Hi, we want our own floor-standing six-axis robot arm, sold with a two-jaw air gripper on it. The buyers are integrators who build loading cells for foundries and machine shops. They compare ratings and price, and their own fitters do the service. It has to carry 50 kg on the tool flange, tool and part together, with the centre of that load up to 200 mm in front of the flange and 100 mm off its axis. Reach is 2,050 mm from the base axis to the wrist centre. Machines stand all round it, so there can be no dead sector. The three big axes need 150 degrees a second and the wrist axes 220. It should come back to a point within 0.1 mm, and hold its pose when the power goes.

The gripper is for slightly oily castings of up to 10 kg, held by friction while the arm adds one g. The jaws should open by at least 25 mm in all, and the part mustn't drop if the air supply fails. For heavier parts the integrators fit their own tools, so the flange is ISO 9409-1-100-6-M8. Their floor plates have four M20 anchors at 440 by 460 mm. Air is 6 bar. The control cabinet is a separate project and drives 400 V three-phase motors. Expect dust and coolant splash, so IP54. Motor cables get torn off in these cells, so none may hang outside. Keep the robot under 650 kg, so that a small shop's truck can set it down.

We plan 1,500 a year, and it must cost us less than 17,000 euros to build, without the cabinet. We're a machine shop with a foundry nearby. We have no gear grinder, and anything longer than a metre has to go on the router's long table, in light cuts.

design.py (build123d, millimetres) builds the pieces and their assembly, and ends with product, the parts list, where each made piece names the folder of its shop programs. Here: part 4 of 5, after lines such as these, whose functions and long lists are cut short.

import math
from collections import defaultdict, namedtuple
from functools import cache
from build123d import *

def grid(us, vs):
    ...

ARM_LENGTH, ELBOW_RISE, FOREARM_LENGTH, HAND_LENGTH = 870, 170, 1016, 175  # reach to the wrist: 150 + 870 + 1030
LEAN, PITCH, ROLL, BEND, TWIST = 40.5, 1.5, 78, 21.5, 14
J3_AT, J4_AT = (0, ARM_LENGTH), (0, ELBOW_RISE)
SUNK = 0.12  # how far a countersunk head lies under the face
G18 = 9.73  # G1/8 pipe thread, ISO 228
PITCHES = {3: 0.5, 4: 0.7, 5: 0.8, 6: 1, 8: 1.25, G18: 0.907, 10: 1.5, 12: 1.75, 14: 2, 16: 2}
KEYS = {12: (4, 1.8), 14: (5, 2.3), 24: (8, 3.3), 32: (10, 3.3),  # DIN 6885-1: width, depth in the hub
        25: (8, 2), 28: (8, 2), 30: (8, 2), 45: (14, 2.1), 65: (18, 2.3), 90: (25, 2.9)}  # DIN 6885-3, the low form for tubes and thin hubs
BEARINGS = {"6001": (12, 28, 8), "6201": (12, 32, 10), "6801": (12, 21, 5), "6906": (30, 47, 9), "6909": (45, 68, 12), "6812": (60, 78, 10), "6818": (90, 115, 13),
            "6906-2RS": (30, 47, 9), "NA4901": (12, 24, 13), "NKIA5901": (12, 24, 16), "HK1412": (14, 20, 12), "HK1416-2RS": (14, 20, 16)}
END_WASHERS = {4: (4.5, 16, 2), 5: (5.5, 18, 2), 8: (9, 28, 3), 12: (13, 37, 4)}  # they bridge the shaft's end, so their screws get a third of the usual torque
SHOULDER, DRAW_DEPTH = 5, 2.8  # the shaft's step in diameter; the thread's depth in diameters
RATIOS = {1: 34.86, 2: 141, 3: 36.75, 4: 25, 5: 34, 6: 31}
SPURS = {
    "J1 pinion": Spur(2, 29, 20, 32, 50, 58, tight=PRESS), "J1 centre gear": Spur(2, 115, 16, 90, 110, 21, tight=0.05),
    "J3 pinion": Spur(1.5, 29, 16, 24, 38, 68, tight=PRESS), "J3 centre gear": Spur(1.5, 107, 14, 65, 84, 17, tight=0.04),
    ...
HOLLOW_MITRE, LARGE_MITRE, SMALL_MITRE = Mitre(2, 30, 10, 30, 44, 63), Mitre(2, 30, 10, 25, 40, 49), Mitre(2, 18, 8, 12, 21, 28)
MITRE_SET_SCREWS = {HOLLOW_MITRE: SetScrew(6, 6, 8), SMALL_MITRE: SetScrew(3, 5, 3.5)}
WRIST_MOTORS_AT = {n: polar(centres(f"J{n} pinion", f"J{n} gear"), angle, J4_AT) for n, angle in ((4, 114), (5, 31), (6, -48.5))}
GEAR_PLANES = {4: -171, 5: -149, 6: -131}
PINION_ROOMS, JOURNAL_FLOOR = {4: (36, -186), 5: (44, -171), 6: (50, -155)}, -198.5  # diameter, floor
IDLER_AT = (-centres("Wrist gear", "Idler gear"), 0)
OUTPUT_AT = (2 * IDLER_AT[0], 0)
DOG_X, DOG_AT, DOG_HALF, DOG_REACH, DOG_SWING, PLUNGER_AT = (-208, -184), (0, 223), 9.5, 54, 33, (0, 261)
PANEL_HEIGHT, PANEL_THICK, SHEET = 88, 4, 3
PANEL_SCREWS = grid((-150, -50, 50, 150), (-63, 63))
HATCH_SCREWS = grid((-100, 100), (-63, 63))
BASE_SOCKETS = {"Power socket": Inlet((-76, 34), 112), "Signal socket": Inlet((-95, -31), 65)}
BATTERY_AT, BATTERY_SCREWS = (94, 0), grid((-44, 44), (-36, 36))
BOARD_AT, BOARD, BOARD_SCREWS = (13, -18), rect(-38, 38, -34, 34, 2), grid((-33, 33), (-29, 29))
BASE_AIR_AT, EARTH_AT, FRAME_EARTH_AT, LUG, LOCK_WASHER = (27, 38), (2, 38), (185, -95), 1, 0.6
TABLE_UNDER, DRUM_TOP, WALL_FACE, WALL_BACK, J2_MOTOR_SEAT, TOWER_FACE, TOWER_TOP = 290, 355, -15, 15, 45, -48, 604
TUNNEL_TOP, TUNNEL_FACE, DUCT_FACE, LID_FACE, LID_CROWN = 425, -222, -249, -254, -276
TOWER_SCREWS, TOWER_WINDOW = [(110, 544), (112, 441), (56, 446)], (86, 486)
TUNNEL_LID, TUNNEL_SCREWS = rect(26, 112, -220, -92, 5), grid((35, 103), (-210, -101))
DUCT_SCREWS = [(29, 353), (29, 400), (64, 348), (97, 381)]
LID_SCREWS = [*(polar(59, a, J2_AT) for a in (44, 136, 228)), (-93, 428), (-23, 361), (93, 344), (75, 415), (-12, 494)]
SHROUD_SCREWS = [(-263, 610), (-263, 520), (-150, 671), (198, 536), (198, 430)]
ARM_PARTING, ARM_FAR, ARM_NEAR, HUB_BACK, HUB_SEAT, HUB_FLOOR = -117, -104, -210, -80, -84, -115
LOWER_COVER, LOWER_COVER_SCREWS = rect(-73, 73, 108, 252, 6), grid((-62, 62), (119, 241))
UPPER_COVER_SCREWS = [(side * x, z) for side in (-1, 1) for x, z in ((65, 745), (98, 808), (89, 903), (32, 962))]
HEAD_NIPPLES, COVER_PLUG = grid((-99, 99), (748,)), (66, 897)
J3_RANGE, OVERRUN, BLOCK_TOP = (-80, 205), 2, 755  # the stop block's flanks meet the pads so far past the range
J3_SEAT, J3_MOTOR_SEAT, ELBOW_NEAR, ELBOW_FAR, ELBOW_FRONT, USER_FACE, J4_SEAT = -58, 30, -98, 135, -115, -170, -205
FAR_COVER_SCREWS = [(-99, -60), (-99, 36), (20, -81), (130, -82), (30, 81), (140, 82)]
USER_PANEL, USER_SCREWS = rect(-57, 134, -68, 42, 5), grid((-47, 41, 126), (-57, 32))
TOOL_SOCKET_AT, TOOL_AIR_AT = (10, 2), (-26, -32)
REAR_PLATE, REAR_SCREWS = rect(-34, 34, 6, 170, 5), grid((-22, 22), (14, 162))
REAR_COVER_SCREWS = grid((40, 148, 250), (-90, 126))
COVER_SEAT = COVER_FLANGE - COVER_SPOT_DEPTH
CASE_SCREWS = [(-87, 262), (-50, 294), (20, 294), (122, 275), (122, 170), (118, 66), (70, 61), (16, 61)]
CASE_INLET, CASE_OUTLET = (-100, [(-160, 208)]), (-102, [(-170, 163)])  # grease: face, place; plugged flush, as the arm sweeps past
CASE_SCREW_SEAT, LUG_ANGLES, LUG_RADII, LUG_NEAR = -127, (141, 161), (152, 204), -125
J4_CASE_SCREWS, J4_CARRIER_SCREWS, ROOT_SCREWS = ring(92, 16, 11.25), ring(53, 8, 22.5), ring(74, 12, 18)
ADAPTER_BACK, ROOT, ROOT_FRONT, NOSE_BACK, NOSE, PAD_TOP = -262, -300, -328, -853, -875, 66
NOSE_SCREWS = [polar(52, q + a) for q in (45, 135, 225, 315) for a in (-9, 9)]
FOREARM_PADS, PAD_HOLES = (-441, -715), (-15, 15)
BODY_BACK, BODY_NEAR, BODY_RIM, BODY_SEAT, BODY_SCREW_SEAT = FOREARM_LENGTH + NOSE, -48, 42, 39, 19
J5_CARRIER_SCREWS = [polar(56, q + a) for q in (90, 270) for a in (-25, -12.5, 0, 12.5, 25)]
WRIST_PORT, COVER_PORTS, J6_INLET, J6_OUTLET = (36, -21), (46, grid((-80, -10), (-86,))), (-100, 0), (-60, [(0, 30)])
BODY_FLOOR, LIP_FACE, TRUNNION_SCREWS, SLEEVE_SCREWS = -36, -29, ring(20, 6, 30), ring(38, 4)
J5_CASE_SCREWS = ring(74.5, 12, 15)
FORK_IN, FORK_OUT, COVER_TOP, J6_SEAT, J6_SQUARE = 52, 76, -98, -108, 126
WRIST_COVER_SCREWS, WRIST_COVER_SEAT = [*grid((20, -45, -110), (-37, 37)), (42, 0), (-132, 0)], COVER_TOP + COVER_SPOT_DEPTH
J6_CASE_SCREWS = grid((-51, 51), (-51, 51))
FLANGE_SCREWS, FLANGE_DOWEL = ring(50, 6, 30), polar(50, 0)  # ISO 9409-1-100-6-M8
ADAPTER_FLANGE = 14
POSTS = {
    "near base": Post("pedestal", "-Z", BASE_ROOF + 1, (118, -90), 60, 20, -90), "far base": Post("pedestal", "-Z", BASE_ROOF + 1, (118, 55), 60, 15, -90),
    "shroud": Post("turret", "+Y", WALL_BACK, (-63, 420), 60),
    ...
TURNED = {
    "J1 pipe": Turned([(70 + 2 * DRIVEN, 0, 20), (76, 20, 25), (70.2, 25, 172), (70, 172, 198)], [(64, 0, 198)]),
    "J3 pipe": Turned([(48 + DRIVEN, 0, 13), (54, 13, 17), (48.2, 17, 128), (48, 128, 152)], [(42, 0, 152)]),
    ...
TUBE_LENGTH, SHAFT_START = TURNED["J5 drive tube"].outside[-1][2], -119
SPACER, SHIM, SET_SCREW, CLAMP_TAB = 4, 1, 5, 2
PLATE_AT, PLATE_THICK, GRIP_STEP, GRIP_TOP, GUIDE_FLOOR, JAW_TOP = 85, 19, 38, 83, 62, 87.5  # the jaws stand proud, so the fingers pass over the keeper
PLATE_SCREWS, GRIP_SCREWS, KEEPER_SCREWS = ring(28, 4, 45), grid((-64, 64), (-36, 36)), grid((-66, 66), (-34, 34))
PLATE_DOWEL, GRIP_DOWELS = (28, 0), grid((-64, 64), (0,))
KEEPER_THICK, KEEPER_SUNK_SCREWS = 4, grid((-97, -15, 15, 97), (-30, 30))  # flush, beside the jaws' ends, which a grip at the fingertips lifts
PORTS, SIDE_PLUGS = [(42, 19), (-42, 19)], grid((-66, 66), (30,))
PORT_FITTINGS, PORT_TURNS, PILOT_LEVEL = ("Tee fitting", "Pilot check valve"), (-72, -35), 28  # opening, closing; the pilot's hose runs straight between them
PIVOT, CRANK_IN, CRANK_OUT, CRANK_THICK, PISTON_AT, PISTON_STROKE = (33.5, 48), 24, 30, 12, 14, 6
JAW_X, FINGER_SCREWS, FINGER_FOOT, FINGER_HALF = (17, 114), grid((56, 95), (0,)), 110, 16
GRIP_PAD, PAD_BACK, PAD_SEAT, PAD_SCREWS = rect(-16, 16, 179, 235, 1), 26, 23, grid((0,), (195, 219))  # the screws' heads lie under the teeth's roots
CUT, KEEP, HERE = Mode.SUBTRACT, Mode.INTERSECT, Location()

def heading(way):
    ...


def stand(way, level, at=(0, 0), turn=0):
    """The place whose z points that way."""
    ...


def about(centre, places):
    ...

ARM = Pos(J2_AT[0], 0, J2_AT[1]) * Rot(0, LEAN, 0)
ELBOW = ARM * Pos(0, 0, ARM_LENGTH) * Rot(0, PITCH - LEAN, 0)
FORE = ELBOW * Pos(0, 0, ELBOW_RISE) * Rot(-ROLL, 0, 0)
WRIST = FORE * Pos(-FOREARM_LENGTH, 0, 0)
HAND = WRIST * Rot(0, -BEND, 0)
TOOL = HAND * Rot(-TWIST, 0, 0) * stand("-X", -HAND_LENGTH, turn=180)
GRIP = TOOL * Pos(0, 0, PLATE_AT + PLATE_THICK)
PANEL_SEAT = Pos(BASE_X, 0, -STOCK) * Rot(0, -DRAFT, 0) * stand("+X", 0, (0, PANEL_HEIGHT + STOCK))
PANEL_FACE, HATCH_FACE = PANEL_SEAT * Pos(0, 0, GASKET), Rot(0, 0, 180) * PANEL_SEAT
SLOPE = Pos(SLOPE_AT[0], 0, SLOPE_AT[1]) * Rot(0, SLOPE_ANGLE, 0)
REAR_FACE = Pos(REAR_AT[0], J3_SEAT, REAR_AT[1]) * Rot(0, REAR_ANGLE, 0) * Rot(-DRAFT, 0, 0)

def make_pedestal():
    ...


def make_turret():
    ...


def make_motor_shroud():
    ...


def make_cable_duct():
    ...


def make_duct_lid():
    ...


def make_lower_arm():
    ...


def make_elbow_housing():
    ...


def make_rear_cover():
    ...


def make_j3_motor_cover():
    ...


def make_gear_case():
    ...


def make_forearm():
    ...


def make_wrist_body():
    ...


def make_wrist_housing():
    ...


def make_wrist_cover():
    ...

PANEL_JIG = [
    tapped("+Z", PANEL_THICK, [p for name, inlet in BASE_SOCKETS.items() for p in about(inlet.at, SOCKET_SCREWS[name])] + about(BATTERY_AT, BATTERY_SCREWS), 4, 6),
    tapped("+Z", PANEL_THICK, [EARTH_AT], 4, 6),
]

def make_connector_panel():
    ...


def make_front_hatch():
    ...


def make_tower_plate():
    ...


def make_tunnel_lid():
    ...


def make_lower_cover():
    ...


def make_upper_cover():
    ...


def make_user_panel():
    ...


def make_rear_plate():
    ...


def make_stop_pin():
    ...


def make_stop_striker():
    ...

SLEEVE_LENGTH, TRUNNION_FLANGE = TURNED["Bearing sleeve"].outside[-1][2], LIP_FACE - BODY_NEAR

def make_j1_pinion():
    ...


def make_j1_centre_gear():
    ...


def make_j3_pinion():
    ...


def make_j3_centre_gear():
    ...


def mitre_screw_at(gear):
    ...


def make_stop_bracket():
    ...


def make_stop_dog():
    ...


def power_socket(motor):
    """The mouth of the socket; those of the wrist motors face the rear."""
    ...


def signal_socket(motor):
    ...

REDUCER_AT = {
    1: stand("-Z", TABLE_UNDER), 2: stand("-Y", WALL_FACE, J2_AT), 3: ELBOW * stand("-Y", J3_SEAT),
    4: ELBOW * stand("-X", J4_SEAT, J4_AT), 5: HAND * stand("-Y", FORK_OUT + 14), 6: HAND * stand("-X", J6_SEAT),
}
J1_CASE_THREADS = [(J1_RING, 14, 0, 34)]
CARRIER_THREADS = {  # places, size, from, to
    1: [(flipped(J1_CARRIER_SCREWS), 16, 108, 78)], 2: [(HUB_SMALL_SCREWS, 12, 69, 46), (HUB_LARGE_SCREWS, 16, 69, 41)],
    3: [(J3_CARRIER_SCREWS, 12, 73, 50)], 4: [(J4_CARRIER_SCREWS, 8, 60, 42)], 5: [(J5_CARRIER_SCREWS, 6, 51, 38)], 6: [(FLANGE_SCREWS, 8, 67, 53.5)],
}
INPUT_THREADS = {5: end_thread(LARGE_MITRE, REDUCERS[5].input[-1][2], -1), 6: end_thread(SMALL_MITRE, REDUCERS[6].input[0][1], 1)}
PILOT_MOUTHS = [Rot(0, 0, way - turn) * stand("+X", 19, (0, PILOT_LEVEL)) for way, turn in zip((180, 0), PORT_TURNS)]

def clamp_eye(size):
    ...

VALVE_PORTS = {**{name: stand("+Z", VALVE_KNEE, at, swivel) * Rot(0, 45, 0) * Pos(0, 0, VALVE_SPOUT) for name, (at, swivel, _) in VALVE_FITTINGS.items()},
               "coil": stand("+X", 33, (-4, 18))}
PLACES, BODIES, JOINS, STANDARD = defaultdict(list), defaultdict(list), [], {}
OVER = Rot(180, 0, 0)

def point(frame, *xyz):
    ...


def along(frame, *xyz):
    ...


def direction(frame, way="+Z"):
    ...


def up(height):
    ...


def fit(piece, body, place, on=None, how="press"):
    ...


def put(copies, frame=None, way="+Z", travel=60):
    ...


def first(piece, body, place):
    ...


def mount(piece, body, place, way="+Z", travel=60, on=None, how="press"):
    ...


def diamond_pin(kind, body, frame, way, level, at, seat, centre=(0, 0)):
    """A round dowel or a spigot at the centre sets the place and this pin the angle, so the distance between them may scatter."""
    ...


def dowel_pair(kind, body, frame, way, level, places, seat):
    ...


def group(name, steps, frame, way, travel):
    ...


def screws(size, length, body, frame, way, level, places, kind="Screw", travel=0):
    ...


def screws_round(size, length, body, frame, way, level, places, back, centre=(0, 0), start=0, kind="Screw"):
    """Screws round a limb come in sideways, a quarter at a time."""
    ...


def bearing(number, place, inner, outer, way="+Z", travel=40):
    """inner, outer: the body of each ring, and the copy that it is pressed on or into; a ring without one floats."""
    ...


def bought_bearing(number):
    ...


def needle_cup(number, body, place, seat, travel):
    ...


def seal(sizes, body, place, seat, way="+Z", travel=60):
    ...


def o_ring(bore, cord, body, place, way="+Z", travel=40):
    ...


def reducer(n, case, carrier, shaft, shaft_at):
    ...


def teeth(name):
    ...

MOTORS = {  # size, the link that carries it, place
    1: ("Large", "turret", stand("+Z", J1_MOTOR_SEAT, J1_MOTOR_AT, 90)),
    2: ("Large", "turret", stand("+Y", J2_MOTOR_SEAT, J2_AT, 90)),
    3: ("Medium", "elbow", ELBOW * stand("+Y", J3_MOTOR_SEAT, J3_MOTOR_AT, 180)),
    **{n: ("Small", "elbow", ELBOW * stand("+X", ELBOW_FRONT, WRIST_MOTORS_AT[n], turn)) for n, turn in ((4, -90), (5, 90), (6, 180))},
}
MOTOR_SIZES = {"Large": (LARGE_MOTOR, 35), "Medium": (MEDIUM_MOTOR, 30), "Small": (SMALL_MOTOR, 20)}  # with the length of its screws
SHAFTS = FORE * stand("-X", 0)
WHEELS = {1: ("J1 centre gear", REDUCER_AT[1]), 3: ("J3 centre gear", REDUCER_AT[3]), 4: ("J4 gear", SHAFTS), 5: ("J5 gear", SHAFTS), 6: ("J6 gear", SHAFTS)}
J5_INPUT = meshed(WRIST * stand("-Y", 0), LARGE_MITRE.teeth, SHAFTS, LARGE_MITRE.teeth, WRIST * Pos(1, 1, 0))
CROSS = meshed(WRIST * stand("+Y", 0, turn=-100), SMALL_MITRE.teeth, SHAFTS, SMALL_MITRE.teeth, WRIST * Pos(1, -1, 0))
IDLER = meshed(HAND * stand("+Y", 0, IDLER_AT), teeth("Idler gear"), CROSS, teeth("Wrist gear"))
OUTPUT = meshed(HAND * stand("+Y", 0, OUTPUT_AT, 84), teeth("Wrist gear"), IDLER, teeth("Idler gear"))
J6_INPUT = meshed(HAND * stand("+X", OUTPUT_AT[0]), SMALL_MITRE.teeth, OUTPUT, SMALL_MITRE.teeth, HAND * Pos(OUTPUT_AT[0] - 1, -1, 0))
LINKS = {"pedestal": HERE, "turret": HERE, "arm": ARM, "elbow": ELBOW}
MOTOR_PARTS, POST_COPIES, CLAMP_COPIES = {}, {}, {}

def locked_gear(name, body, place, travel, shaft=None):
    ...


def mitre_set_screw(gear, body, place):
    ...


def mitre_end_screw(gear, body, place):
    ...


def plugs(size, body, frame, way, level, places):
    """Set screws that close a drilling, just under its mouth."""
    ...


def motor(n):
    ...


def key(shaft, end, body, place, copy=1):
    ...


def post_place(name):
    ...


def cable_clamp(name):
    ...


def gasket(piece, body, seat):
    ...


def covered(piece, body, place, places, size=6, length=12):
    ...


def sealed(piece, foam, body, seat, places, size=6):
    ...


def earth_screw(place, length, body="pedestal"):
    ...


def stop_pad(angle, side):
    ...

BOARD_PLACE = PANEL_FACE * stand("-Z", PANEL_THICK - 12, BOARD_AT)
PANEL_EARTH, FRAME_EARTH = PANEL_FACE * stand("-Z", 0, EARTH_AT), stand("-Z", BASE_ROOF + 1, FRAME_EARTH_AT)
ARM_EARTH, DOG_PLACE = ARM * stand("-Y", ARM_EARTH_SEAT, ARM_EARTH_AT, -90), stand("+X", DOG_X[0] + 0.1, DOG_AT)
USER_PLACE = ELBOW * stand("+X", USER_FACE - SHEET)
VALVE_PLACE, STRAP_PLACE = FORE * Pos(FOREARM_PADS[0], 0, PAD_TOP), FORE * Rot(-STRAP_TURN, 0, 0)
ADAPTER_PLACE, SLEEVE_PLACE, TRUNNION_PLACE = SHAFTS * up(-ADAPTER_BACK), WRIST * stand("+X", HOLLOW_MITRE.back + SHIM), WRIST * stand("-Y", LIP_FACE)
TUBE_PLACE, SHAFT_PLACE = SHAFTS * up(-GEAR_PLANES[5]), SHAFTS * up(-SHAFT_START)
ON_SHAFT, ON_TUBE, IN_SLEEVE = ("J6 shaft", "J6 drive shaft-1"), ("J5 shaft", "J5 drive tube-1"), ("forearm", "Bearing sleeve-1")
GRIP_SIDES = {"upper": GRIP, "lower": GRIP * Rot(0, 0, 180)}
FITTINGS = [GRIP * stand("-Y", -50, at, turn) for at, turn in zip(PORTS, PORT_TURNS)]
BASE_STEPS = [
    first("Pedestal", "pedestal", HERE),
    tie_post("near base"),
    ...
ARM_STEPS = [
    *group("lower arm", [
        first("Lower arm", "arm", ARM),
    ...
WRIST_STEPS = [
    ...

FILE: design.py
    *group("drive shafts", [
        first("J5 drive tube", "J5 shaft", TUBE_PLACE),
        needle_cup("HK1416-2RS", "J5 shaft", TUBE_PLACE * up(TURNED["J5 drive tube"].inside[2][1]), "J5 drive tube-1", 70),  # its seals shut the gap between tube and shaft
        bearing("6906", SLEEVE_PLACE * up(TURNED["Bearing sleeve"].inside[2][1]), ON_TUBE, IN_SLEEVE, "-Z", 120),
        mount("Bearing sleeve", "forearm", SLEEVE_PLACE, "-Z", 130),
        bearing("6906", SLEEVE_PLACE, ON_TUBE, IN_SLEEVE, "-Z", 60),
        seal((32, 52, 7), "forearm", SLEEVE_PLACE * up(SLEEVE_LENGTH) * OVER, "Bearing sleeve-1", "-Z", 740),
        mount("Tube shim", "J5 shaft", SLEEVE_PLACE * up(-SHIM), "-Z"),
        key("J5 drive tube", 1, "J5 shaft", TUBE_PLACE),
        mount("Hollow mitre gear", "J5 shaft", SHAFTS * up(FOREARM_LENGTH), on="J5 drive tube-1"),
        mitre_set_screw(HOLLOW_MITRE, "J5 shaft", SHAFTS * up(FOREARM_LENGTH)),  # it also holds the tube against the thrust of the J6 shaft
        mount("J6 drive shaft", "J6 shaft", SHAFT_PLACE, "-Z", 900),
        bearing("NKIA5901", TUBE_PLACE * up(TUBE_LENGTH - BEARINGS["NKIA5901"][2]), ON_SHAFT, ON_TUBE),
        mount("Thrust shim", "J6 shaft", TUBE_PLACE * up(TUBE_LENGTH), travel=30),
        key("J6 drive shaft", 1, "J6 shaft", SHAFT_PLACE),
        mount("Small mitre gear", "J6 shaft", SHAFTS * up(FOREARM_LENGTH), on="J6 drive shaft-1"),
        *mitre_end_screw(SMALL_MITRE, "J6 shaft", SHAFTS * up(FOREARM_LENGTH)),
        bearing("6801", TUBE_PLACE, ON_SHAFT, ON_TUBE, "-Z")], WRIST, "+X", 140),
    *screws_round(4, 12, "forearm", SLEEVE_PLACE, "+Z", SLEEVE_LENGTH - SUNK, SLEEVE_SCREWS, 20, start=45, kind="Sunk screw"),
    *group("J5 reducer", [
        *reducer(5, "hand", "forearm", "J5 input", J5_INPUT * up(-FORK_OUT - 14)),
        mount("Large mitre gear", "J5 input", J5_INPUT, on="J5 reducer input-1"),
        *mitre_end_screw(LARGE_MITRE, "J5 input", J5_INPUT)], HAND, "+Y", 70),
    screws(6, 25, "hand", REDUCER_AT[5], "-Z", 0, J5_CASE_SCREWS),
    *screws_round(6, 30, "forearm", WRIST, "-Y", BODY_SCREW_SEAT, J5_CARRIER_SCREWS, 34, start=45),
    *locked_gear("Wrist gear", "output shaft", OUTPUT * up(-92), 30, "Cross shaft-1"),
    *locked_gear("Wrist gear", "cross shaft", CROSS * up(-92), 30, "Cross shaft-2"),
    *group("idler", [
        first("Idler gear", "idler", IDLER * up(-92)),
        bearing("6001", IDLER * up(-89), ("hand", "Idler pin-1"), ("idler", "Idler gear-1"), "-Z"),
        mount("Idler circlip", "idler", IDLER * up(-89.05) * OVER, "+Z", 25, "Idler gear-1", "snap")], HAND, "-Y", 30),
    mount("Pin circlip", "hand", HAND * stand("-Y", -89.05, IDLER_AT), "+Z", 25, "Idler pin-1", "snap"),
    mount("Wrist cover", "hand", HAND, "-Y"),
    screws(5, 30, "hand", HAND, "-Y", WRIST_COVER_SEAT, WRIST_COVER_SCREWS),
    *group("J6 reducer", [
        *reducer(6, "hand", "tool", "J6 input", J6_INPUT * OVER * up(OUTPUT_AT[0] - J6_SEAT)),
        mount("Small mitre gear", "J6 input", J6_INPUT, on="J6 reducer input-1"),
        *mitre_end_screw(SMALL_MITRE, "J6 input", J6_INPUT)], HAND, "-X", 60),
    screws(8, 22, "hand", REDUCER_AT[6], "+Z", 10, J6_CASE_SCREWS),
    plugs(6, "hand", HAND, "+Z", *COVER_PORTS),
    plugs(6, "hand", HAND, "+Y", FORK_OUT, [J6_INLET]),
    plugs(6, "hand", REDUCER_AT[6], "-Y", *J6_OUTLET),
]

FOREARM_STEPS = [
    *WRIST_STEPS,
    mount("Forearm", "forearm", FORE, "+X", 780),
    *screws_round(8, 40, "forearm", FORE, "+X", NOSE_BACK, NOSE_SCREWS, 42),
    bearing("6906-2RS", ADAPTER_PLACE * up(28), ON_TUBE, ("forearm",), "-Z", 200),  # sealed and greased for life, as the forearm is dry
    *group("J4 reducer", [
        *reducer(4, "elbow", "forearm", "J4 input", SHAFTS * up(-J4_SEAT)),
        *group("adapter", [
            first("Forearm adapter", "forearm", ADAPTER_PLACE),
            seal((30, 42, 7), "forearm", ADAPTER_PLACE * up(10) * OVER, "Forearm adapter-1")], SHAFTS, "+Z", 20),  # passes the key seat on a fitting sleeve
        screws(8, 35, "forearm", ADAPTER_PLACE, "+Z", 23, J4_CARRIER_SCREWS)], FORE, "+X", 200),
    *screws_round(8, 45, "forearm", FORE, "-X", ROOT_FRONT, ROOT_SCREWS, 50),
    mount("J4 gear", "J4 input", SHAFTS * up(-GEAR_PLANES[4]), "-Z", 80, "J4 reducer input-1"),
    key("J5 drive tube", 0, "J5 shaft", TUBE_PLACE),
    *locked_gear("J5 gear", "J5 shaft", SHAFTS * up(-GEAR_PLANES[5]), 60, "J5 drive tube-1"),
    mount("Thrust shim", "J6 shaft", TUBE_PLACE * up(-SHIM), "-Z"),
    key("J6 drive shaft", 0, "J6 shaft", SHAFT_PLACE),
    *locked_gear("J6 gear", "J6 shaft", SHAFTS * up(-GEAR_PLANES[6]), 40, "J6 drive shaft-1"),
    mount("Shaft spacer", "J6 shaft", SHAFTS * up(-GEAR_PLANES[6] - SPACER), "-Z"),
    bearing("6001", SHAFT_PLACE, ON_SHAFT, ("elbow",), "-Z"),
    *group("gear case", [
        first("Gear case", "elbow", ELBOW),
        *(plugs(6, "elbow", ELBOW, "-Y", *port) for port in (CASE_INLET, CASE_OUTLET)),
        needle_cup("HK1412", "elbow", ELBOW * stand("+X", JOURNAL_FLOOR, WRIST_MOTORS_AT[4]), "Gear case-1", 100),
        *(stop_pad(angle, side) for angle, side in zip(LUG_ANGLES, (-1, 1)))], FORE, "+X", 100),
    *screws_round(6, 30, "elbow", REDUCER_AT[4], "+Z", 17, J4_CASE_SCREWS, 72),
    *motor(4),
    *motor(5),
    *motor(6),
]

# The main harnesses are drawn in once the duct is on, clamped, and plugged into the two panels before these are shut.
DUCT_FIXING = screws(6, 16, "turret", HERE, "-Y", TUNNEL_FACE - 5, DUCT_SCREWS)
PANEL_STEPS = [
    *earth_screw(FRAME_EARTH, 8),
    gasket("Panel gasket", "pedestal", PANEL_SEAT),
    mount("Cable duct", "turret", HERE, "-Y"),
    DUCT_FIXING,
    *(step for name, post in POSTS.items() if post.clamp for step in cable_clamp(name)),
    *group("connector panel", [
        first("Connector panel", "pedestal", PANEL_FACE),
        put([fit("Standoff", "pedestal", PANEL_FACE * stand("-Z", PANEL_THICK, at), "Connector panel-1") for at in about(BOARD_AT, BOARD_SCREWS)], PANEL_FACE, "+Z", 15),
        mount("Encoder board", "pedestal", BOARD_PLACE),
        screws(3, 6, "pedestal", BOARD_PLACE, "+Z", 1.6, BOARD_SCREWS),
        *(mount(name, "pedestal", PANEL_FACE * stand("+Z", PANEL_THICK, inlet.at)) for name, inlet in BASE_SOCKETS.items()),
        mount("Battery box", "pedestal", PANEL_FACE * stand("+Z", PANEL_THICK, BATTERY_AT)),
        screws(4, 8, "pedestal", PANEL_FACE, "+Z", PANEL_THICK + 4, PANEL_JIG[0].places),
        *earth_screw(PANEL_EARTH, 6),
        mount("Air bulkhead", "pedestal", PANEL_FACE * stand("+Z", PANEL_THICK, BASE_AIR_AT)),
        mount("Panel nut M14", "pedestal", PANEL_FACE * stand("-Z", 0, BASE_AIR_AT))], PANEL_FACE, "+Z", 70),
    screws(6, 16, "pedestal", PANEL_FACE, "+Z", PANEL_THICK, PANEL_SCREWS, travel=65),
    *group("user panel", [
        first("User panel", "elbow", USER_PLACE),
        mount("Tool socket", "elbow", USER_PLACE * stand("-Z", 0, TOOL_SOCKET_AT)),
        mount("Panel nut M24", "elbow", USER_PLACE * stand("+Z", SHEET, TOOL_SOCKET_AT)),
        mount("Air bulkhead", "elbow", USER_PLACE * stand("-Z", 0, TOOL_AIR_AT)),
        mount("Panel nut M14", "elbow", USER_PLACE * stand("+Z", SHEET, TOOL_AIR_AT))], ELBOW, "-X", 40),
    screws(6, 12, "elbow", USER_PLACE, "-Z", 0, USER_SCREWS),
]

COVER_STEPS = [
    mount("Duct lid", "turret", HERE, "-Y"),
    screws(6, 16, "turret", HERE, "-Y", LID_FACE, LID_SCREWS),
    *sealed("Tower plate", "Tower gasket", "turret", stand("-Y", TOWER_FACE), TOWER_SCREWS),
    *covered("Tunnel lid", "turret", up(TUNNEL_TOP), TUNNEL_SCREWS),
    mount("Collar tape", "turret", HERE, "+Y", 220, MOTOR_PARTS[1]["stator"], "glue"),
    *group("shroud", [first("Motor shroud", "turret", HERE), mount("Shroud tape", "turret", HERE, "-Y", 20, "Motor shroud-1", "glue")], HERE, "+Y", 280),
    screws(6, 20, "turret", HERE, "+Y", WALL_BACK + 12, SHROUD_SCREWS),
    *sealed("Front hatch", "Hatch gasket", "pedestal", HATCH_FACE, HATCH_SCREWS),
    *covered("Lower cover", "arm", ARM * stand("-Y", ARM_NEAR - 1), LOWER_COVER_SCREWS),
    *covered("Upper cover", "arm", ARM * stand("-Y", ARM_NEAR - 1), UPPER_COVER_SCREWS),
    mount("Cover plug", "arm", ARM * stand("-Y", ARM_NEAR - 1 - SHEET, COVER_PLUG), on="Upper cover-1"),
    mount("Rear cover", "elbow", ELBOW * SLOPE, travel=140),
    screws(5, 16, "elbow", ELBOW * SLOPE, "+Z", COVER_SEAT, REAR_COVER_SCREWS),
    *sealed("Rear plate", "Rear gasket", "elbow", ELBOW * REAR_FACE, REAR_SCREWS, 5),
    mount("J3 motor cover", "elbow", ELBOW, "+Y", 120),
    screws(5, 16, "elbow", ELBOW, "+Y", ELBOW_FAR + COVER_SEAT, FAR_COVER_SCREWS),
]

TOOL_STEPS = [
    diamond_pin("Flange", "tool", TOOL, "+Z", -10, FLANGE_DOWEL, "J6 reducer carrier-1"),
    mount("Tool adapter", "tool", TOOL),
    screws(8, 25, "tool", TOOL, "+Z", ADAPTER_FLANGE, FLANGE_SCREWS, "Bright screw"),
    diamond_pin("Flange", "tool", TOOL, "+Z", PLATE_AT - 10, PLATE_DOWEL, "Tool adapter-1"),
    mount("Gripper plate", "tool", TOOL * up(PLATE_AT)),
    screws(8, 25, "tool", TOOL, "+Z", PLATE_AT + 10, PLATE_SCREWS),
    *dowel_pair("Flange", "tool", GRIP, "+Z", -10, GRIP_DOWELS, "Gripper plate-1"),
    *group("gripper", [
        first("Gripper body", "tool", GRIP),
        mount("Rod seal", "tool", GRIP * up(36) * OVER, on="Gripper body-1"),
        *group("piston", [first("Piston", "piston", GRIP * up(PISTON_AT)), o_ring(75, 3, "piston", GRIP * up(PISTON_AT + 5), "-Z")], GRIP, "-Z", 70),
        *group("cap", [first("Cylinder cap", "tool", GRIP), o_ring(76.5, 2, "tool", GRIP * up(4.8), "-Z")], GRIP, "-Z", 20),
        *({"put": [fit("Bell crank", f"{name} crank", side * stand("-Y", CRANK_THICK / 2, PIVOT))],
           "path": [[9 * c for c in direction(side, "+X")], [50 * c for c in direction(side)]]} for name, side in GRIP_SIDES.items()),
        put([fit("Crank pin", "tool", GRIP * stand("+Y", -20, (x, PIVOT[1])), "Gripper body-1") for x in (-PIVOT[0], PIVOT[0])], GRIP, "+Y", 80),
        *(mount("Jaw", f"{name} jaw", side) for name, side in GRIP_SIDES.items()),
        mount("Jaw keeper", "tool", GRIP * up(GRIP_TOP)),
        screws(4, 12, "tool", GRIP, "+Z", GRIP_TOP + KEEPER_THICK - SUNK, KEEPER_SUNK_SCREWS, "Sunk screw"),
        screws(6, 16, "tool", GRIP, "+Z", GRIP_TOP + KEEPER_THICK, KEEPER_SCREWS, "Button screw"),
        screws(8, 8, "tool", GRIP, "-Y", -50, SIDE_PLUGS, "Button screw"),
        *(mount(name, "tool", place) for name, place in zip(PORT_FITTINGS, FITTINGS))], GRIP, "+Z", 40),
    screws(8, 35, "tool", TOOL, "-Z", PLATE_AT, GRIP_SCREWS),
    *(step for name, side in GRIP_SIDES.items() for step in (
        *group(f"{name} finger", [
            first("Finger", f"{name} jaw", side),
            mount("Grip pad", f"{name} jaw", side, "-X", 30),
            screws(4, 12, f"{name} jaw", side, "-X", PAD_SEAT, PAD_SCREWS)], side, "+Z", 60),
        screws(12, 35, f"{name} jaw", side, "+Z", FINGER_FOOT, FINGER_SCREWS))),
    mount("Valve", "forearm", VALVE_PLACE),
    screws(5, 40, "forearm", VALVE_PLACE, "+Z", 30, grid(PAD_HOLES, (0,))),
    {"put": [fit("Hose strap", "forearm", STRAP_PLACE, "Forearm-1", "tie")], "in_place": "tied"},
    mount("Tool plug", "elbow", USER_PLACE * stand("-Z", 0, TOOL_SOCKET_AT)),
]

ORDER = [*BASE_STEPS, *ARM_STEPS, *group("forearm and wrist", FOREARM_STEPS, ELBOW, "-X", 260),
         *screws_round(8, 25, "elbow", ELBOW, "-X", CASE_SCREW_SEAT, CASE_SCREWS, 130, J4_AT), *PANEL_STEPS, *COVER_STEPS, *TOOL_STEPS]


# ================================================================ wiring
# The cabinet, left out, holds the main breaker, the fuses, the six drives, the brake relays and the two-channel stop circuit, which drops drives and brakes.
# Power socket: 400 V three-phase from one drive for each motor (J1, J2 16 A; J3 8 A; J4 to J6 3 A, three times that for seconds),
#   earth for the pedestal, its panel, the lower arm and each motor (and so for turret and elbow), and 90 V 0.4 A for each brake.
# Signal socket: 5 V 1.8 A and a serial pair for each encoder, through the encoder board; 24 V 0.1 A from two robot outputs for the valve.
# Battery box: 6 V 1.2 mA, fused on the encoder board, keeps the encoders' counts. Air: 6 bar from the base to the valve.
# The encoder cables' screens are earthed through the board's lower standoffs to the panel.
# The harnesses are clamped untwisted at the middle of each range; their cores and cables lie loose in the braid and are rated for torsion.
def place_on(frame, at, way):
    return {"at": point(frame, *at), "along": along(frame, *way)}


def end(copy, by, mouth, angled=None, **more):
    ways = {"exit": angled, "row": list(Vector(direction(mouth)).cross(Vector(angled)))} if angled else {"row": direction(mouth, "+X")}
    return {"on": copy, "by": by, "at": point(mouth), "out": direction(mouth), **ways, **more}


def tied(name, at, way):
    return {"tie": POST_COPIES[name], **place_on(LINKS[POSTS[name].body], at, way)}


def clamped(name, way="+Y"):
    post = POSTS[name]
    u, v = clamp_eye(post.clamp)
    return {"by": CLAMP_COPIES[name], "after": CLAMP_COPIES[name], **place_on(post_place(name), (u, 0, post.length + v), heading(way))}


def led(frame, *points):
    return [point(frame, *p) for p in points]


def contacts(kind, u, v, pitch=5.5):
    """Crimp contacts in the back of a base socket."""
    mouth = PANEL_FACE * stand("-Z", PANEL_THICK - 14, about(BASE_SOCKETS[f"{kind} socket"].at, [(u, v)])[0])
    return end(f"{kind} socket-1", "ferrule", mouth, pitch=pitch, keyed="power and signal housings differ in size")


def motor_ends(n, plug, power_way=None, signal_way=None):
    size, _, place = MOTORS[n]
    spec = MOTOR_SIZES[size][0]
    return {f"power {n}": contacts("Power", 20 if n % 2 else -20, 11 * ((n - 1) // 2 - 1)),
            f"board {n}": {"board": "Encoder board-1", "ref": f"J{n}", "keyed": "labelled with its axis"},
            f"motor {n}": end(MOTOR_PARTS[n]["brake"], plug, place * power_socket(spec), power_way, keyed="labelled with its axis"),
            f"encoder {n}": end(MOTOR_PARTS[n]["encoder"], "M12 8", place * signal_socket(spec), signal_way, keyed="labelled with its axis")}


def motor_wires(n, mm2, amps):
    """In the order of a six-pole servo plug (5 + PE), whose third contact is the leading earth contact, bonded to the shell."""
    cores = [("U", mm2, "red", amps), ("V", mm2, "white", amps), ("PE", mm2, "green-yellow", 0), ("BRAKE+", 0.5, "brown", 0.4), ("BRAKE-", 0.5, "blue", 0.4), ("W", mm2, "black", amps)]
    return [[f"{net} J{n}", f"power {n}.{pin}", f"motor {n}.{pin}", f"{size} mm2 {colour} PTFE flex 600 V", load] for pin, (net, size, colour, load) in enumerate(cores, 1)]


def encoder_cable(n):
    cores = [(f"RD{n}", "green", 0.02), (f"XRD{n}", "yellow", 0.02), ("+5V", "red 0.22 mm2", 0.3), ("GND", "black 0.22 mm2", 0.3), ("VBACKUP", "brown", 0.001), ("GND", "white", 0.001), ("SHIELD", "screen", 0)]
    return {"kind": "6x0.14 screened torsion robot cable with 0.22 supply cores", "from": f"board {n}", "to": f"encoder {n}",
            "cores": [[net, str(pin), str(pin), colour, load] for pin, (net, colour, load) in enumerate(cores, 1)]}


def hose(d, bore, start, finish):
    return {"kind": f"blue PU hose {d}x{bore}", "d": d, "from": start, "to": finish}


def valve_end(port, by="fitting"):
    return end("Valve-1", by, VALVE_PLACE * VALVE_PORTS[port])


def gripper_end(port, mouth=stand("+X", 19, (0, 13))):
    return end(f"{PORT_FITTINGS[port - 1]}-1", "fitting", FITTINGS[port - 1] * mouth)


def sleeved(*via):
    return {"via": list(via), "cover": "braid"}


TOOL_AIR, TOOL_SOCKET = (USER_PLACE * stand("-Z", 0, at) for at in (TOOL_AIR_AT, TOOL_SOCKET_AT))
VALVE_CORES = [("OPEN", "1", "white"), ("CLOSE", "2", "black"), ("0V", "3", "blue")]
VALVE_PINS = {"OPEN": 2, "0V": 3, "CLOSE": 4}  # four-pole M8 of a double-solenoid valve, ISO 20401
LINK_NETS = [*(f"{line}{n}" for n in range(1, 7) for line in ("RD", "XRD")), "+5V", "+5V", "GND", "GND"]

BASE_LEADS = {1: (200, 150), 2: (235, 155), 3: (140, 160), 4: (145, 155), 5: (145, 155), 6: (150, 150)}
SERVICE_LOOP = 80  # lets the connector panel come out far enough to unplug its board


def base_runs(*axes):
    return [run for n in axes for run in (sleeved(f"power {n}", BASE_LEADS[n][0] + SERVICE_LOOP, "base"), [f"board {n}", BASE_LEADS[n][1] + SERVICE_LOOP, "base"])]


HARNESSES = [
    {"name": "Encoder link", "after": "@connector panel",
     "ends": {"board": {"board": "Encoder board-1", "ref": "J7"}, "socket": contacts("Signal", 0, 8, 3)},
     "runs": [{"via": ["board", 105, "socket"], "cover": "twisted"}],
     "wires": [[net, f"board.{pin}", f"socket.{pin}", f"AWG24 {'red' if net == '+5V' else 'black' if net == 'GND' else 'green' if pin % 2 else 'yellow'}", 0.9 if pin > 12 else 0.02]
               for pin, net in enumerate(LINK_NETS, 1)]},
    {"name": "Battery lead", "after": "@connector panel",
     "ends": {"board": {"board": "Encoder board-1", "ref": "J8"}, "cells": end("Battery box-1", "lead", PANEL_FACE * stand("-Z", PANEL_THICK - 54, BATTERY_AT) * Pos(-22, 28, 0))},
     "runs": [["board", 70, "cells"]],
     "wires": [["VBAT", "cells.1", "board.1", "AWG22 red", 0.01], ["GND", "cells.2", "board.2", "AWG22 black", 0.01]]},
    {"name": "Earth lead", "after": "@connector panel",
     "ends": {"socket": contacts("Power", 48, 0), "stud": end("Connector panel-1", "ring M4", PANEL_FACE * Pos(*EARTH_AT) * stand("-X", 0), row=direction(PANEL_FACE, "-Z"))},
     "runs": [["socket", 80, "stud"]],
     "wires": [["PE", "socket.1", "stud.1", "4 mm2 green-yellow PTFE flex"]]},
    {"name": "Frame earth", "after": "@connector panel",
     "ends": {"socket": contacts("Power", -48, 0), "stud": end("Pedestal-1", "ring M4", FRAME_EARTH * stand("-X", 0), row=direction(FRAME_EARTH))},
     "runs": [["socket", 150 + SERVICE_LOOP, "stud"]],
     "wires": [["PE", "socket.1", "stud.1", "4 mm2 green-yellow PTFE flex"]]},
    {"name": "Turret harness", "after": DUCT_FIXING["put"][0],
     "ends": {**motor_ends(1, "M23 6", [-1, 0, 0], [-1, 0, 0]), **motor_ends(2, "M23 6", [1, 0, 0], [1, 0, 0])},
     "holds": {"base": clamped("far base", "-Y"), "shroud": tied("shroud", (-50, 62, 420), (0, 1, 0))},
     "runs": [*base_runs(1, 2),
              sleeved("base", 700, *led(HERE, (20, 95, 65), (-55, 75, 50), (-45, 25, 75), (-2, 16, 150), (0, 16, 250), (-4, 14, 350), (-22, 16, 402)), "shroud"),
              sleeved("shroud", 295, *led(HERE, (-42, 170, 440), (-15, 245, 495)), "motor 1"), ["shroud", 305, *led(HERE, (-44, 150, 450), (-30, 195, 530)), "encoder 1"],
              sleeved("shroud", 205, *led(HERE, (-65, 170, 425)), "motor 2"), ["shroud", 265, *led(HERE, (-62, 205, 455)), "encoder 2"]],
     "wires": [*motor_wires(1, 4, 16), *motor_wires(2, 4, 16)],
     "cables": [encoder_cable(1), encoder_cable(2)]},
    {"name": "Arm harness", "after": DUCT_FIXING["put"][0],
     "ends": {**motor_ends(3, "M17 6", [0, -1, 0], [0, -1, 0]), **motor_ends(4, "M17 6"), **motor_ends(5, "M17 6"), **motor_ends(6, "M17 6", None, [0, 1, 0]),
              "earth": contacts("Power", -48, -11), "arm stud": end("Lower arm-1", "ring M4", ARM_EARTH * stand("-X", 0), row=direction(ARM_EARTH)),
              "output": contacts("Signal", -20, -9), "air in": end("Air bulkhead-1", "fitting", PANEL_FACE * stand("-Z", PANEL_THICK - 20, BASE_AIR_AT)),
              "tool socket": end("Tool socket-1", "solder", TOOL_SOCKET * up(-16) * OVER), "air out": end("Air bulkhead-2", "fitting", TOOL_AIR * up(-20) * OVER)},
     "holds": {"base": clamped("near base", "-Y"), "tunnel": clamped("tunnel"), "duct": clamped("duct"), "arm": clamped("arm", "-Y"),
               "elbow": tied("elbow", (-33, 52, 0), (0, 1, 0)), "motors": tied("motors", (104, 76, 100), (0, -1, 0))},
     "runs": [*base_runs(3, 4, 5, 6), ["output", 150 + SERVICE_LOOP, "base"], ["air in", 185 + SERVICE_LOOP, "base"], ["earth", 120 + SERVICE_LOOP, "base"],
              sleeved("base", 790, *led(HERE, (20, -100, 72), (-50, -75, 62), (-42, -20, 80), (-4, -10, 145), (-4, -8, 250), (-6, -6, 335), (22, -42, 385), (66, -100, 382)), "tunnel"),
              sleeved("tunnel", 180, *led(HERE, (66, -218, 378), (28, -250, 385)), "duct"),
              sleeved("duct", 470, *led(HERE, (-110, -250, 520)), *led(ARM, (-12, -212, 0), (0, -168, 70)), "arm"),
              ["arm", 150, *led(ARM, (-8, -160, 255), (-30, -145, 245)), "arm stud"],
              sleeved("arm", 905, *led(ARM, (0, -182, 700), (0, -190, 830), (0, -130, ARM_LENGTH)), *led(ELBOW, (-4, -20, 0)), "elbow"),
              sleeved("elbow", 245, *led(ELBOW, (-20, 102, 30), (25, 110, 82), (75, 110, 90)), "motors"),
              sleeved("elbow", 125, "motor 3"), ["elbow", 195, *led(ELBOW, (-25, 150, -22)), "encoder 3"],
              ["elbow", 200, *led(ELBOW, (-60, 95, 5), (-100, 45, 2)), "tool socket"], ["elbow", 255, *led(ELBOW, (-60, 100, -28), (-98, 50, -45), (-112, -8, -45)), "air out"],
              sleeved("motors", 170, *led(ELBOW, (104, 5, 135)), "motor 4"), ["motors", 210, *led(ELBOW, (102, 20, 135), (120, -15, 200)), "encoder 4"],
              sleeved("motors", 215, *led(ELBOW, (100, 34, 135), (102, 45, 220)), "motor 5"), ["motors", 185, *led(ELBOW, (102, 28, 135), (120, 48, 180)), "encoder 5"],
              sleeved("motors", 100, "motor 6"), ["elbow", 225, *led(ELBOW, (-25, 98, 35), (25, 108, 104), (66, 95, 116)), "encoder 6"]],
     "wires": [*motor_wires(3, 1.5, 8), *(wire for n in (4, 5, 6) for wire in motor_wires(n, 0.75, 3)), ["PE", "earth.1", "arm stud.1", "1.5 mm2 green-yellow PTFE flex"]],
     "cables": [*(encoder_cable(n) for n in (3, 4, 5, 6)), hose(8, 5, "air in", "air out"),
                {"kind": "3x0.34 robot cable", "from": "output", "to": "tool socket", "cores": [[net, pin, pin, colour, 0.1] for net, pin, colour in VALVE_CORES]}]},
    # The slack for a whole turn of J4 or J6 each way lies behind the forearm
    {"name": "Valve air",
     "ends": {"panel": end("Air bulkhead-2", "fitting", TOOL_AIR * up(27)), "valve": valve_end("p")},
     "runs": [["panel", 1070, *led(ELBOW, (-300, 16, -94), (-328, 126, -121), (-334, 244, -107), (-320, 353, -63), (-301, 426, 24), (-301, 391, 134), (-322, 304, 211), (-361, 199, 247)), "valve"]],
     "cables": [hose(8, 5, "panel", "valve")]},
    {"name": "Valve lead",
     "ends": {"panel": end("Tool socket-1", "M23 6", TOOL_SOCKET * up(52), drawn="Tool plug-1"), "valve": valve_end("coil", "M8 4")},
     "runs": [{"via": ["panel", 1120, *led(ELBOW, (-259, 14, -47), (-297, 45, -82), (-338, 135, -55), (-390, 245, 15), (-450, 305, 90), (-500, 285, 172),
                                           (-515, 180, 228), (-470, 70, 244), (-376, 45, 254), (-322, 75, 227)), "valve"], "cover": "white sleeve"}],
     "wires": [[net, f"panel.{pin}", f"valve.{VALVE_PINS[net]}", f"0.5 mm2 {colour} flex", 0.1] for net, pin, colour in VALVE_CORES]},
    {"name": "Gripper hoses",
     "ends": {"valve a": valve_end("a"), "valve b": valve_end("b"), "opening": gripper_end(1), "closing": gripper_end(2)},
     "holds": {"join": place_on(VALVE_PLACE * VALVE_PORTS["a"], (0, 6, 40), (0, 0, 1)), "fork": place_on(TOOL, (40, -81, 57), (0.43, -0.95, 1))},
     "runs": [["valve a", 41, "join"], ["valve b", 42, "join"],
              {"via": ["join", 1530, *led(ELBOW, (-388, 183, 200), (-372, 250, 206), (-420, 297, 212), (-510, 276, 220), (-578, 160, 230), (-638, 68, 242), (-690, 10, 246), (-729, -46, 226),
                                          (-746, -73, 183), (-775, -108, 112), (-838, -178, 40), (-945, -248, 0), (-1022, -268, 50), (-1066, -250, 138), (-1104, -202, 192), (-1160, -150, 204)),
                       *led(TOOL, (32, -60, 16)), "fork"], "cover": "white ties"},
              ["fork", 56, "opening"], ["fork", 97, "closing"]],
     "cables": [hose(4, 2.5, "valve a", "opening"), hose(4, 2.5, "valve b", "closing")]},
    {"name": "Pilot hose",
     "ends": {"tee": gripper_end(1, PILOT_MOUTHS[0]), "pilot": gripper_end(2, PILOT_MOUTHS[1])},
     "runs": [["tee", 47, "pilot"]],
     "cables": [hose(4, 2.5, "tee", "pilot")]},
]


# ================================================================ the product
YELLOW, BLACK = "#f8d40c paint", "black paint"
CAST_ALU, BAR_ALU, GEAR_STEEL = "aluminium A356", "aluminium 6061-T6", "case-hardening steel 16MnCr5"


def made(material, finish, *names):
    return {name: {"folder": name.lower().replace(" ", "_"), "material": material, "finish": finish} for name in names}


def bought(name, material, finish, grams=None, **more):
    return {"bought": name, "material": material, "finish": finish, **({"grams": grams} if grams else {}), **more}


def thread(male, d, start, end, at=(0, 0), pitch=None):
    return {"male": male, "d": d, "pitch": pitch or PITCHES[d], "from": [*at, start], "to": [*at, end]}


REDUCER_TORQUES = {1: 1960, 2: 3136, 3: 1176, 4: 490, 5: 340, 6: 245}
MOTOR_RATINGS = {"Large": (4.5, 26, 43), "Medium": (2.5, 13, 20), "Small": (1, 4, 6)}  # kW, lasting torque, brake's torque


def reducer_parts(n, grams):
    name = f"{'hollow ' if n in (1, 3, 4) else ''}cycloidal reducer {RATIOS[n]}:1, {REDUCER_TORQUES[n]} N m, with main bearings and output seal"
    holes = [J1_CASE_THREADS if n == 1 else [], CARRIER_THREADS[n], INPUT_THREADS.get(n, [])]
    parts = {f"J{n} reducer {part}": bought(name, "alloy steel 42CrMo4", finish, mass, threads=[thread(False, *sizes, at) for places, *sizes in rows for at in places])
             for part, finish, mass, rows in zip(("case", "carrier", "input"), (BLACK, "blackened steel", "steel"), grams, holes)}
    if n == 6:
        port = stand("+Y", J6_OUTLET[0], *J6_OUTLET[1])
        parts["J6 reducer case"]["threads"].append({**thread(False, 6, 0, 0), "from": point(port), "to": point(port, 0, 0, 10)})
    return parts


def motor_parts(size, grams):
    name = "AC servo motor 400 V {} kW, {} N m, up to 4500 rpm, with 90 V spring brake of {} N m and absolute encoder".format(*MOTOR_RATINGS[size])
    spec = MOTOR_SIZES[size][0]
    more = {"rotor": {"threads": [thread(False, spec.draw, -spec.shaft_h, DRAW_DEPTH * spec.draw - spec.shaft_h)]}}
    return {f"{size} motor {part}": bought(name, material, finish, mass, **more.get(part, {})) for (part, material, finish), mass in zip(
        (("stator", "steel C45", BLACK), ("rotor", "steel C45", "steel"), ("brake", "steel C45", BLACK), ("encoder", "PBT-GF30", "#c0281e plastic")), grams)}

def bought_mitre(gear):
    name = "ground mitre gear, module {}, {} teeth, bore {}, keyway {} x {}".format(gear.module, gear.teeth, gear.bore, *KEYS[gear.bore])
    if gear not in MITRE_SET_SCREWS:
        return bought(name, GEAR_STEEL, "steel")
    size = MITRE_SET_SCREWS[gear].size
    mouth, foot = (point(stand("+Y", d / 2, mitre_screw_at(gear))) for d in (gear.hub, gear.bore))
    return bought(f"{name}, hub tapped M{size}", GEAR_STEEL, "steel", threads=[{**thread(False, size, 0, 0), "from": mouth, "to": foot}])


PIECES = {
    **made("cast iron", "dark grey paint", "Pedestal"),
    **made("ductile iron", YELLOW, "Turret", "Lower arm"),
    **made(CAST_ALU, YELLOW, "Motor shroud", "Cable duct", "Duct lid", "Elbow housing", "Rear cover", "J3 motor cover", "Gear case", "Forearm", "Wrist body", "Wrist housing", "Wrist cover"),
    **made("mild steel S235", "dark grey paint", "Connector panel", "Front hatch"),
    **made("mild steel S235", YELLOW, "Tower plate", "Tunnel lid", "Lower cover", "Upper cover", "User panel", "Rear plate", "Stop bracket"),
    **made("alloy steel 42CrMo4", YELLOW, "Stop pin"),
    **made(GEAR_STEEL, "steel", *SPURS, "J4 journal"),
    **made("steel C45", "steel", "J1 pipe", "J3 pipe", "Trunnion", "J5 drive tube"),
    **made("alloy steel 42CrMo4", "steel", "Cross shaft", "Idler pin"),
    **made("hardened shaft steel", "steel", "J6 drive shaft"),
    **made("alloy steel 42CrMo4", "blackened steel", "Bell crank", "Jaw", "Stop dog", "Stop striker"),
    **made(GEAR_STEEL, "blackened steel", "Grip pad"),
    **made("stainless steel 304", "stainless steel", "Jaw keeper"),
    **made(BAR_ALU, YELLOW, "Forearm adapter"),
    **made(BAR_ALU, "aluminium", "Bearing sleeve", "Tool adapter", "Gripper plate", "Cylinder cap", "Finger"),
    **made("aluminium 7075-T6", "#8c7b66 anodised aluminium", "Gripper body"),
    **made("stainless steel 420", "stainless steel", "Piston"),
    **made("rubber NBR", "black rubber", "Stop pad"),
    **made("foam", "black rubber", "Panel gasket", "Hatch gasket", "Tower gasket", "Rear gasket"),
    **made("FR4", "green", "Encoder board"),
    **motor_parts("Large", (13000, 6500, 5000, 500)),
    **motor_parts("Medium", (7400, 3400, 2300, 400)),
    **motor_parts("Small", (2700, 1100, 1000, 200)),
    **reducer_parts(1, (31000, 28000, 1600)),
    **reducer_parts(2, (17000, 25000, 1400)),
    **reducer_parts(3, (9000, 10500, 600)),
    **reducer_parts(4, (4900, 5400, 400)),
    **reducer_parts(5, (2900, 4100, 220)),
    **reducer_parts(6, (3000, 3100, 45)),
    **{f"{name} mitre gear": bought_mitre(gear) for name, gear in (("Hollow", HOLLOW_MITRE), ("Large", LARGE_MITRE), ("Small", SMALL_MITRE))},
    "Key 4x4": bought("parallel key DIN 6885-1 A 4 x 4 x 12", "steel C45", "steel"),
    "Key 8x5": bought("parallel key DIN 6885-3 A 8 x 5 x 14", "steel C45", "steel"),
    "Shaft spacer": bought(f"ground inner-ring spacer 12 x 16 x {SPACER}", "steel C45", "steel"),
    "Thrust shim": bought(f"inner-ring shim 12 x 14.5 x {SHIM}, chosen to set the backlash", "spring steel", "steel"),
    "Tube shim": bought(f"inner-ring shim 30 x 35 x {SHIM}, chosen to set the backlash", "spring steel", "steel"),
    **{f"End washer M{size}": bought("hardened washer {} x {} x {}".format(*sizes), "steel C45", "zinc steel") for size, sizes in END_WASHERS.items()},
    "Circlip": bought("internal circlip DIN 472 32 x 1.2", "spring steel", "blackened steel", flexible=True),
    **{f"Bearing NA4901 {name} ring": bought_bearing("NA4901") for name in ("inner", "outer")},
    "Needle circlip": bought("internal circlip DIN 472 24 x 1.2", "spring steel", "blackened steel", flexible=True),
    "Idler circlip": bought("internal circlip DIN 472 28 x 1.2", "spring steel", "blackened steel", flexible=True),
    "Pin circlip": bought("external circlip DIN 471 12 x 1", "spring steel", "blackened steel", flexible=True),
    "Lock washer": bought("serrated lock washer DIN 6798 A 4.3, on the earth lug", "spring steel", "zinc steel"),
    "Buffer": bought("rubber buffer 55 x 24 with M10 stud", "rubber NR", "black rubber", 95, threads=[thread(True, 10, 0, -15)]),
    "Grease nipple": bought("grease nipple DIN 71412 M6", "steel C45", "zinc steel", threads=[thread(True, 6, 0, -6)]),
    "Cover plug": bought("blanking plug for a 14 mm hole", "rubber NBR", "black rubber"),
    **{f"Tie post {length}": bought(f"hexagon spacer M6 x {length}, male and female, 10 across flats", "free-cutting steel 11SMnPb30", "zinc steel",
                                    threads=[thread(True, 6, 0, -8), thread(False, 6, length, length - 12)]) for length in (20, 60)},
    **{f"Cable clamp {size}": bought(f"rubber-lined P-clip DIN 3016, {size} x 15", "steel DC01", "black rubber", size) for size in (15, 20)},
    **{f"{name} bush": bought(f"push-in edge bush for a {TURNED[name].inside[0][0]} mm bore", "PA6", "black plastic") for name in ("J1 pipe", "J3 pipe")},
    "V-ring": bought("V-ring face seal VL-110", "rubber NBR", "black rubber"),
    "Shroud tape": bought("self-adhesive closed-cell EPDM tape 5 x 3", "foam", "black rubber"),
    "Collar tape": bought("self-adhesive closed-cell EPDM tape 15 x 5", "foam", "black rubber"),
    "Spring plunger": bought("spring plunger M12 x 28 with thrust pin, 20 N", "free-cutting steel 11SMnPb30", "blackened steel", threads=[thread(True, 12, 1, 28)]),
    "Standoff": {"bought": "STANDOFF M3x12"},
    "Power socket": bought("heavy-duty bulkhead connector 24B, modular, 690 V 40 A for J1 and J2, 500 V 16 A for the rest", "aluminium A380", "grey paint", 330),
    "Signal socket": bought("heavy-duty bulkhead connector 10B with 42-pole crimp insert, 250 V 10 A", "aluminium A380", "grey paint", 190),
    "Battery box": bought("panel battery box with four D cells, 6 V", "ABS", "black plastic", 680),
    "Air bulkhead": bought("push-in bulkhead fitting M14 for 8 mm hose", "brass C360", "chrome", threads=[thread(True, 14, 0, -20, pitch=1)]),
    **{f"Panel nut M{d}": bought(f"panel nut M{d} x 1", "brass C360", "chrome", threads=[thread(False, d, 0, 4, pitch=1)]) for d in (14, 24)},
    "Tool socket": bought("circular panel socket M24, 60 V 4 A", "aluminium A380", BLACK, 40, threads=[thread(True, 24, 0, -16, pitch=1), thread(True, 24, 4, 16, pitch=1)]),
    "Tool plug": bought("circular cable plug M24, 60 V 4 A", "PA6-GF30", "black plastic", 35, threads=[thread(False, 24, 4, 16, pitch=1)]),
    "Valve": bought("5/2 double-solenoid valve 24 V 2 W with inlet check valve and push-in fittings", "PA6-GF30", "black plastic", 380),
    "Tee fitting": bought("push-in tee fitting G1/8 for two 4 mm hoses, each outlet swivels", "brass C360", "chrome", threads=[thread(True, G18, 0, -6)]),
    "Pilot check valve": bought("pilot-operated check valve G1/8 with hand vent, push-in for 4 mm hoses", "brass C360", "chrome", threads=[thread(True, G18, 0, -6)]),
    "Hose strap": bought("cable tie 8 x 450 with a hose eye", "PA6", "black plastic"),
    "Flange dowel": {"bought": "ISO2338 8x20"},
    "Case dowel": {"bought": "ISO2338 10x24"},
    "Flange diamond pin": bought("diamond dowel pin 8 x 20, shank p6, hardened and ground", "bearing steel 100Cr6", "steel"),
    "Case diamond pin": bought("diamond dowel pin 10 x 24, shank p6, hardened and ground", "bearing steel 100Cr6", "steel"),
    "Crank pin": bought("hardened pull dowel ISO 8735 8 x 60, tapped M5", "bearing steel 100Cr6", "steel"),
    "Rod seal": bought("pneumatic rod seal, U-cup 24 x 30 x 4, 10 bar", "rubber NBR", "black rubber"),
    **STANDARD,
}


def hinge(name, on, moves, frame, way="+Z", span=None, now=0):
    return {"name": name, "type": "hinge", "on": on, "moves": moves, "at": point(frame), "axis": direction(frame, way), **({"range": [end - now for end in span]} if span else {})}


def slide(name, moves, frame, way, half):
    return {**hinge(name, "tool", moves, frame, way, (-half, half)), "type": "slide"}


JOINTS = [
    hinge("J1", "pedestal", "turret", up(240), "+Z", (-180, 180)),
    hinge("J2", "turret", "arm", REDUCER_AT[2] * up(30), "-Z", (-135, 90), LEAN),
    hinge("J3", "arm", "elbow", REDUCER_AT[3] * up(30), "-Z", J3_RANGE, PITCH - LEAN),
    hinge("J4", "elbow", "forearm", REDUCER_AT[4] * up(25), "+Z", (-360, 360), ROLL),
    hinge("J5", "forearm", "hand", WRIST, "-Y", (-125, 125), BEND),
    hinge("J6", "hand", "tool", REDUCER_AT[6] * up(35), "+Z", (-360, 360), TWIST),
    *(hinge(f"J{n} rotor", body, f"J{n} rotor", place) for n, (_, body, place) in MOTORS.items()),
    *(hinge(name, on, name, *place) for name, on, *place in (
        ("J1 centre", "turret", up(300)), ("J3 centre", "elbow", REDUCER_AT[3], "-Z"), ("J4 input", "elbow", REDUCER_AT[4], "-Z"),
        ("J5 shaft", "forearm", SLEEVE_PLACE), ("J5 input", "forearm", J5_INPUT), ("J6 shaft", "forearm", SLEEVE_PLACE),
        ("cross shaft", "forearm", CROSS), ("idler", "hand", IDLER), ("output shaft", "hand", OUTPUT), ("J6 input", "hand", J6_INPUT))),
    {**hinge("stop dog", "pedestal", "stop dog", DOG_PLACE, span=(-DOG_SWING, DOG_SWING)), "holds_by": ["Spring plunger-1", "Stop dog-1"]},
    slide("grip", "piston", GRIP, "+Z", PISTON_STROKE),
    *(hinge(f"{name} crank", "tool", f"{name} crank", side * stand("+Y", 0, PIVOT), span=(-15, 15)) for name, side in GRIP_SIDES.items()),
    *(slide(f"{name} jaw", f"{name} jaw", side * Pos(60, 0, 72), "+X", PISTON_STROKE * CRANK_OUT / CRANK_IN) for name, side in GRIP_SIDES.items()),
]
FOLLOWERS = [{"joint": "stop dog", "between": ["Stop dog-1", "Stop striker-1"], "pushed": True}]
STOPS = [{"joint": "stop dog", "at": side * DOG_SWING, "between": ["Stop dog-1", "Stop bracket-1"]} for side in (-1, 1)]
LOOPS = [{"between": [body, f"{name} crank"], "type": "slot", "at": point(side, x, 0, z), "axis": direction(side, "+Y"), "along": direction(side, along)}
         for name, side in GRIP_SIDES.items()
         for body, x, z, along in (("piston", PIVOT[0] - CRANK_IN, PIVOT[1], "+X"), (f"{name} jaw", PIVOT[0], PIVOT[1] + CRANK_OUT, "+Z"))]


def couple(follows, drive, ratio, *between, **more):
    return {"follows": follows, "drive": drive, "ratio": ratio, "between": list(between), **more}


# The wrist is a differential: its J5 motor also turns with J4, and its J6 motor with J4 and J5. Each couple names its main driver only
COUPLES = [
    *(couple(follows, f"J{n}", RATIOS[n], f"J{n} reducer input-1", f"J{n} reducer {'case' if n == 5 else 'carrier'}-1", unit=True)
      for n, follows in enumerate(("J1 centre", "J2 rotor", "J3 centre", "J4 input", "J5 input", "J6 input"), 1)),
    couple("J5 shaft", "J5 input", 1, "Hollow mitre gear-1", "Large mitre gear-1"),
    couple("output shaft", "J6 input", -1, "Small mitre gear-1", "Small mitre gear-4"),
    couple("idler", "output shaft", -1, "Idler gear-1", "Wrist gear-1"),
    couple("cross shaft", "idler", -1, "Wrist gear-2", "Idler gear-1"),
    couple("J6 shaft", "cross shaft", 1, "Small mitre gear-3", "Small mitre gear-2"),
    *(couple(f"J{n} rotor", drive, -teeth(WHEELS[n][0]) / teeth(f"J{n} pinion"), f"J{n} pinion-1", f"{WHEELS[n][0]}-1")
      for n, drive in ((1, "J1 centre"), (3, "J3 centre"), (4, "J4 input"), (5, "J5 shaft"), (6, "J6 shaft"))),
]


def servo(n, meshes, speed):
    """Rated by the weaker of reducer and motor; a reducer passes on 85%, a pair of gears 98%."""
    ratio = RATIOS[n] * (teeth(WHEELS[n][0]) / teeth(f"J{n} pinion") if n in WHEELS else 1)
    rated = int(min(REDUCER_TORQUES[n], MOTOR_RATINGS[MOTORS[n][0]][1] * ratio * 0.85 * 0.98 ** meshes))
    return {"joint": f"J{n}", "by": [MOTOR_PARTS[n]["stator"], MOTOR_PARTS[n]["rotor"]], "rated": rated, "peak": int(2.5 * rated), "speed": speed, "brake": True,
            **({"with": f"J{n - 1}"} if n > 4 else {})}  # the J6 motor turns with J4 as well


DRIVES = [
    servo(1, 1, 175), servo(2, 0, 175), servo(3, 1, 175), servo(4, 1, 250), servo(5, 2, 250), servo(6, 5, 355),
    {"joint": "grip", "by": ["Gripper body-1", "Piston-1"], "rated": 2400, "peak": 2700, "speed": 60},  # 80 mm bore less the rod at 6 bar; 1100 N at each jaw
]
FLOWS = [  # from each fitting to its end of the cylinder
    {"of": "air", "bar": 6, "in": point(fitting, 17, 0, 13), "out": point(GRIP, 0, -25, z), "bore": 2} for fitting, z in zip(FITTINGS, (PISTON_AT - 3, PISTON_AT + 14))]
LOADS = [{"in": "Gripper body-1", "bar": 6},
         *({"on": f"Finger-{k}", "newtons": 1100, "way": direction(side, "+X"), "at": point(side, PAD_BACK, 0, 225)} for k, side in enumerate(GRIP_SIDES.values(), 1))]  # through the pads
SHOW = [
    {"move": {"J1": 35, "J2": -60, "J3": 35, "J4": -ROLL, "J5": 45, "J6": 75, "grip": PISTON_STROKE}, "seconds": 1.4},
    {"move": {"grip": -PISTON_STROKE}, "seconds": 0.4},
    {"move": {"J1": -10, "J2": -30, "J3": 45, "J5": 70}, "seconds": 1},
    {"move": {"J1": -70, "J2": -65, "J3": 55, "J4": 20, "J5": -60, "J6": -100}, "seconds": 1.4},
    {"move": {"grip": PISTON_STROKE}, "seconds": 0.4},
    {"move": {"J1": 0, "J2": 0, "J3": 0, "J4": 0, "J5": 0, "J6": 0, "grip": 0}, "seconds": 1.4},
]


def copies(name, piece):
    return [place * piece for place in PLACES[name]]


if __name__ == "__main__":
    assembly = Compound(children=[
        *copies("Pedestal", make_pedestal()),  # Pedestal
        *copies("Turret", make_turret()),  # Turret
        *copies("Lower arm", make_lower_arm()),  # Lower arm
        *copies("Motor shroud", make_motor_shroud()),  # Motor shroud
        *copies("Cable duct", make_cable_duct()),  # Cable duct
        *copies("Duct lid", make_duct_lid()),  # Duct lid
        *copies("Elbow housing", make_elbow_housing()),  # Elbow housing
        *copies("Rear cover", make_rear_cover()),  # Rear cover
        *copies("J3 motor cover", make_j3_motor_cover()),  # J3 motor cover
        *copies("Gear case", make_gear_case()),  # Gear case
        *copies("Forearm", make_forearm()),  # Forearm
        *copies("Wrist body", make_wrist_body()),  # Wrist body
        *copies("Wrist housing", make_wrist_housing()),  # Wrist housing
        *copies("Wrist cover", make_wrist_cover()),  # Wrist cover
        *copies("Connector panel", make_connector_panel()),  # Connector panel
        *copies("Front hatch", make_front_hatch()),  # Front hatch
        *copies("Tower plate", make_tower_plate()),  # Tower plate
        *copies("Tunnel lid", make_tunnel_lid()),  # Tunnel lid
        *copies("Lower cover", make_lower_cover()),  # Lower cover
        *copies("Upper cover", make_upper_cover()),  # Upper cover
        *copies("User panel", make_user_panel()),  # User panel
        *copies("Rear plate", make_rear_plate()),  # Rear plate
        *copies("Stop bracket", make_stop_bracket()),  # Stop bracket
        *copies("Stop dog", make_stop_dog()),  # Stop dog
        *copies("Stop pin", make_stop_pin()),  # Stop pin
        *copies("Stop striker", make_stop_striker()),  # Stop striker
        *copies("J1 pinion", make_j1_pinion()),  # J1 pinion
        *copies("J1 centre gear", make_j1_centre_gear()),  # J1 centre gear
        *copies("J3 pinion", make_j3_pinion()),  # J3 pinion
        *copies("J3 centre gear", make_j3_centre_gear()),  # J3 centre gear
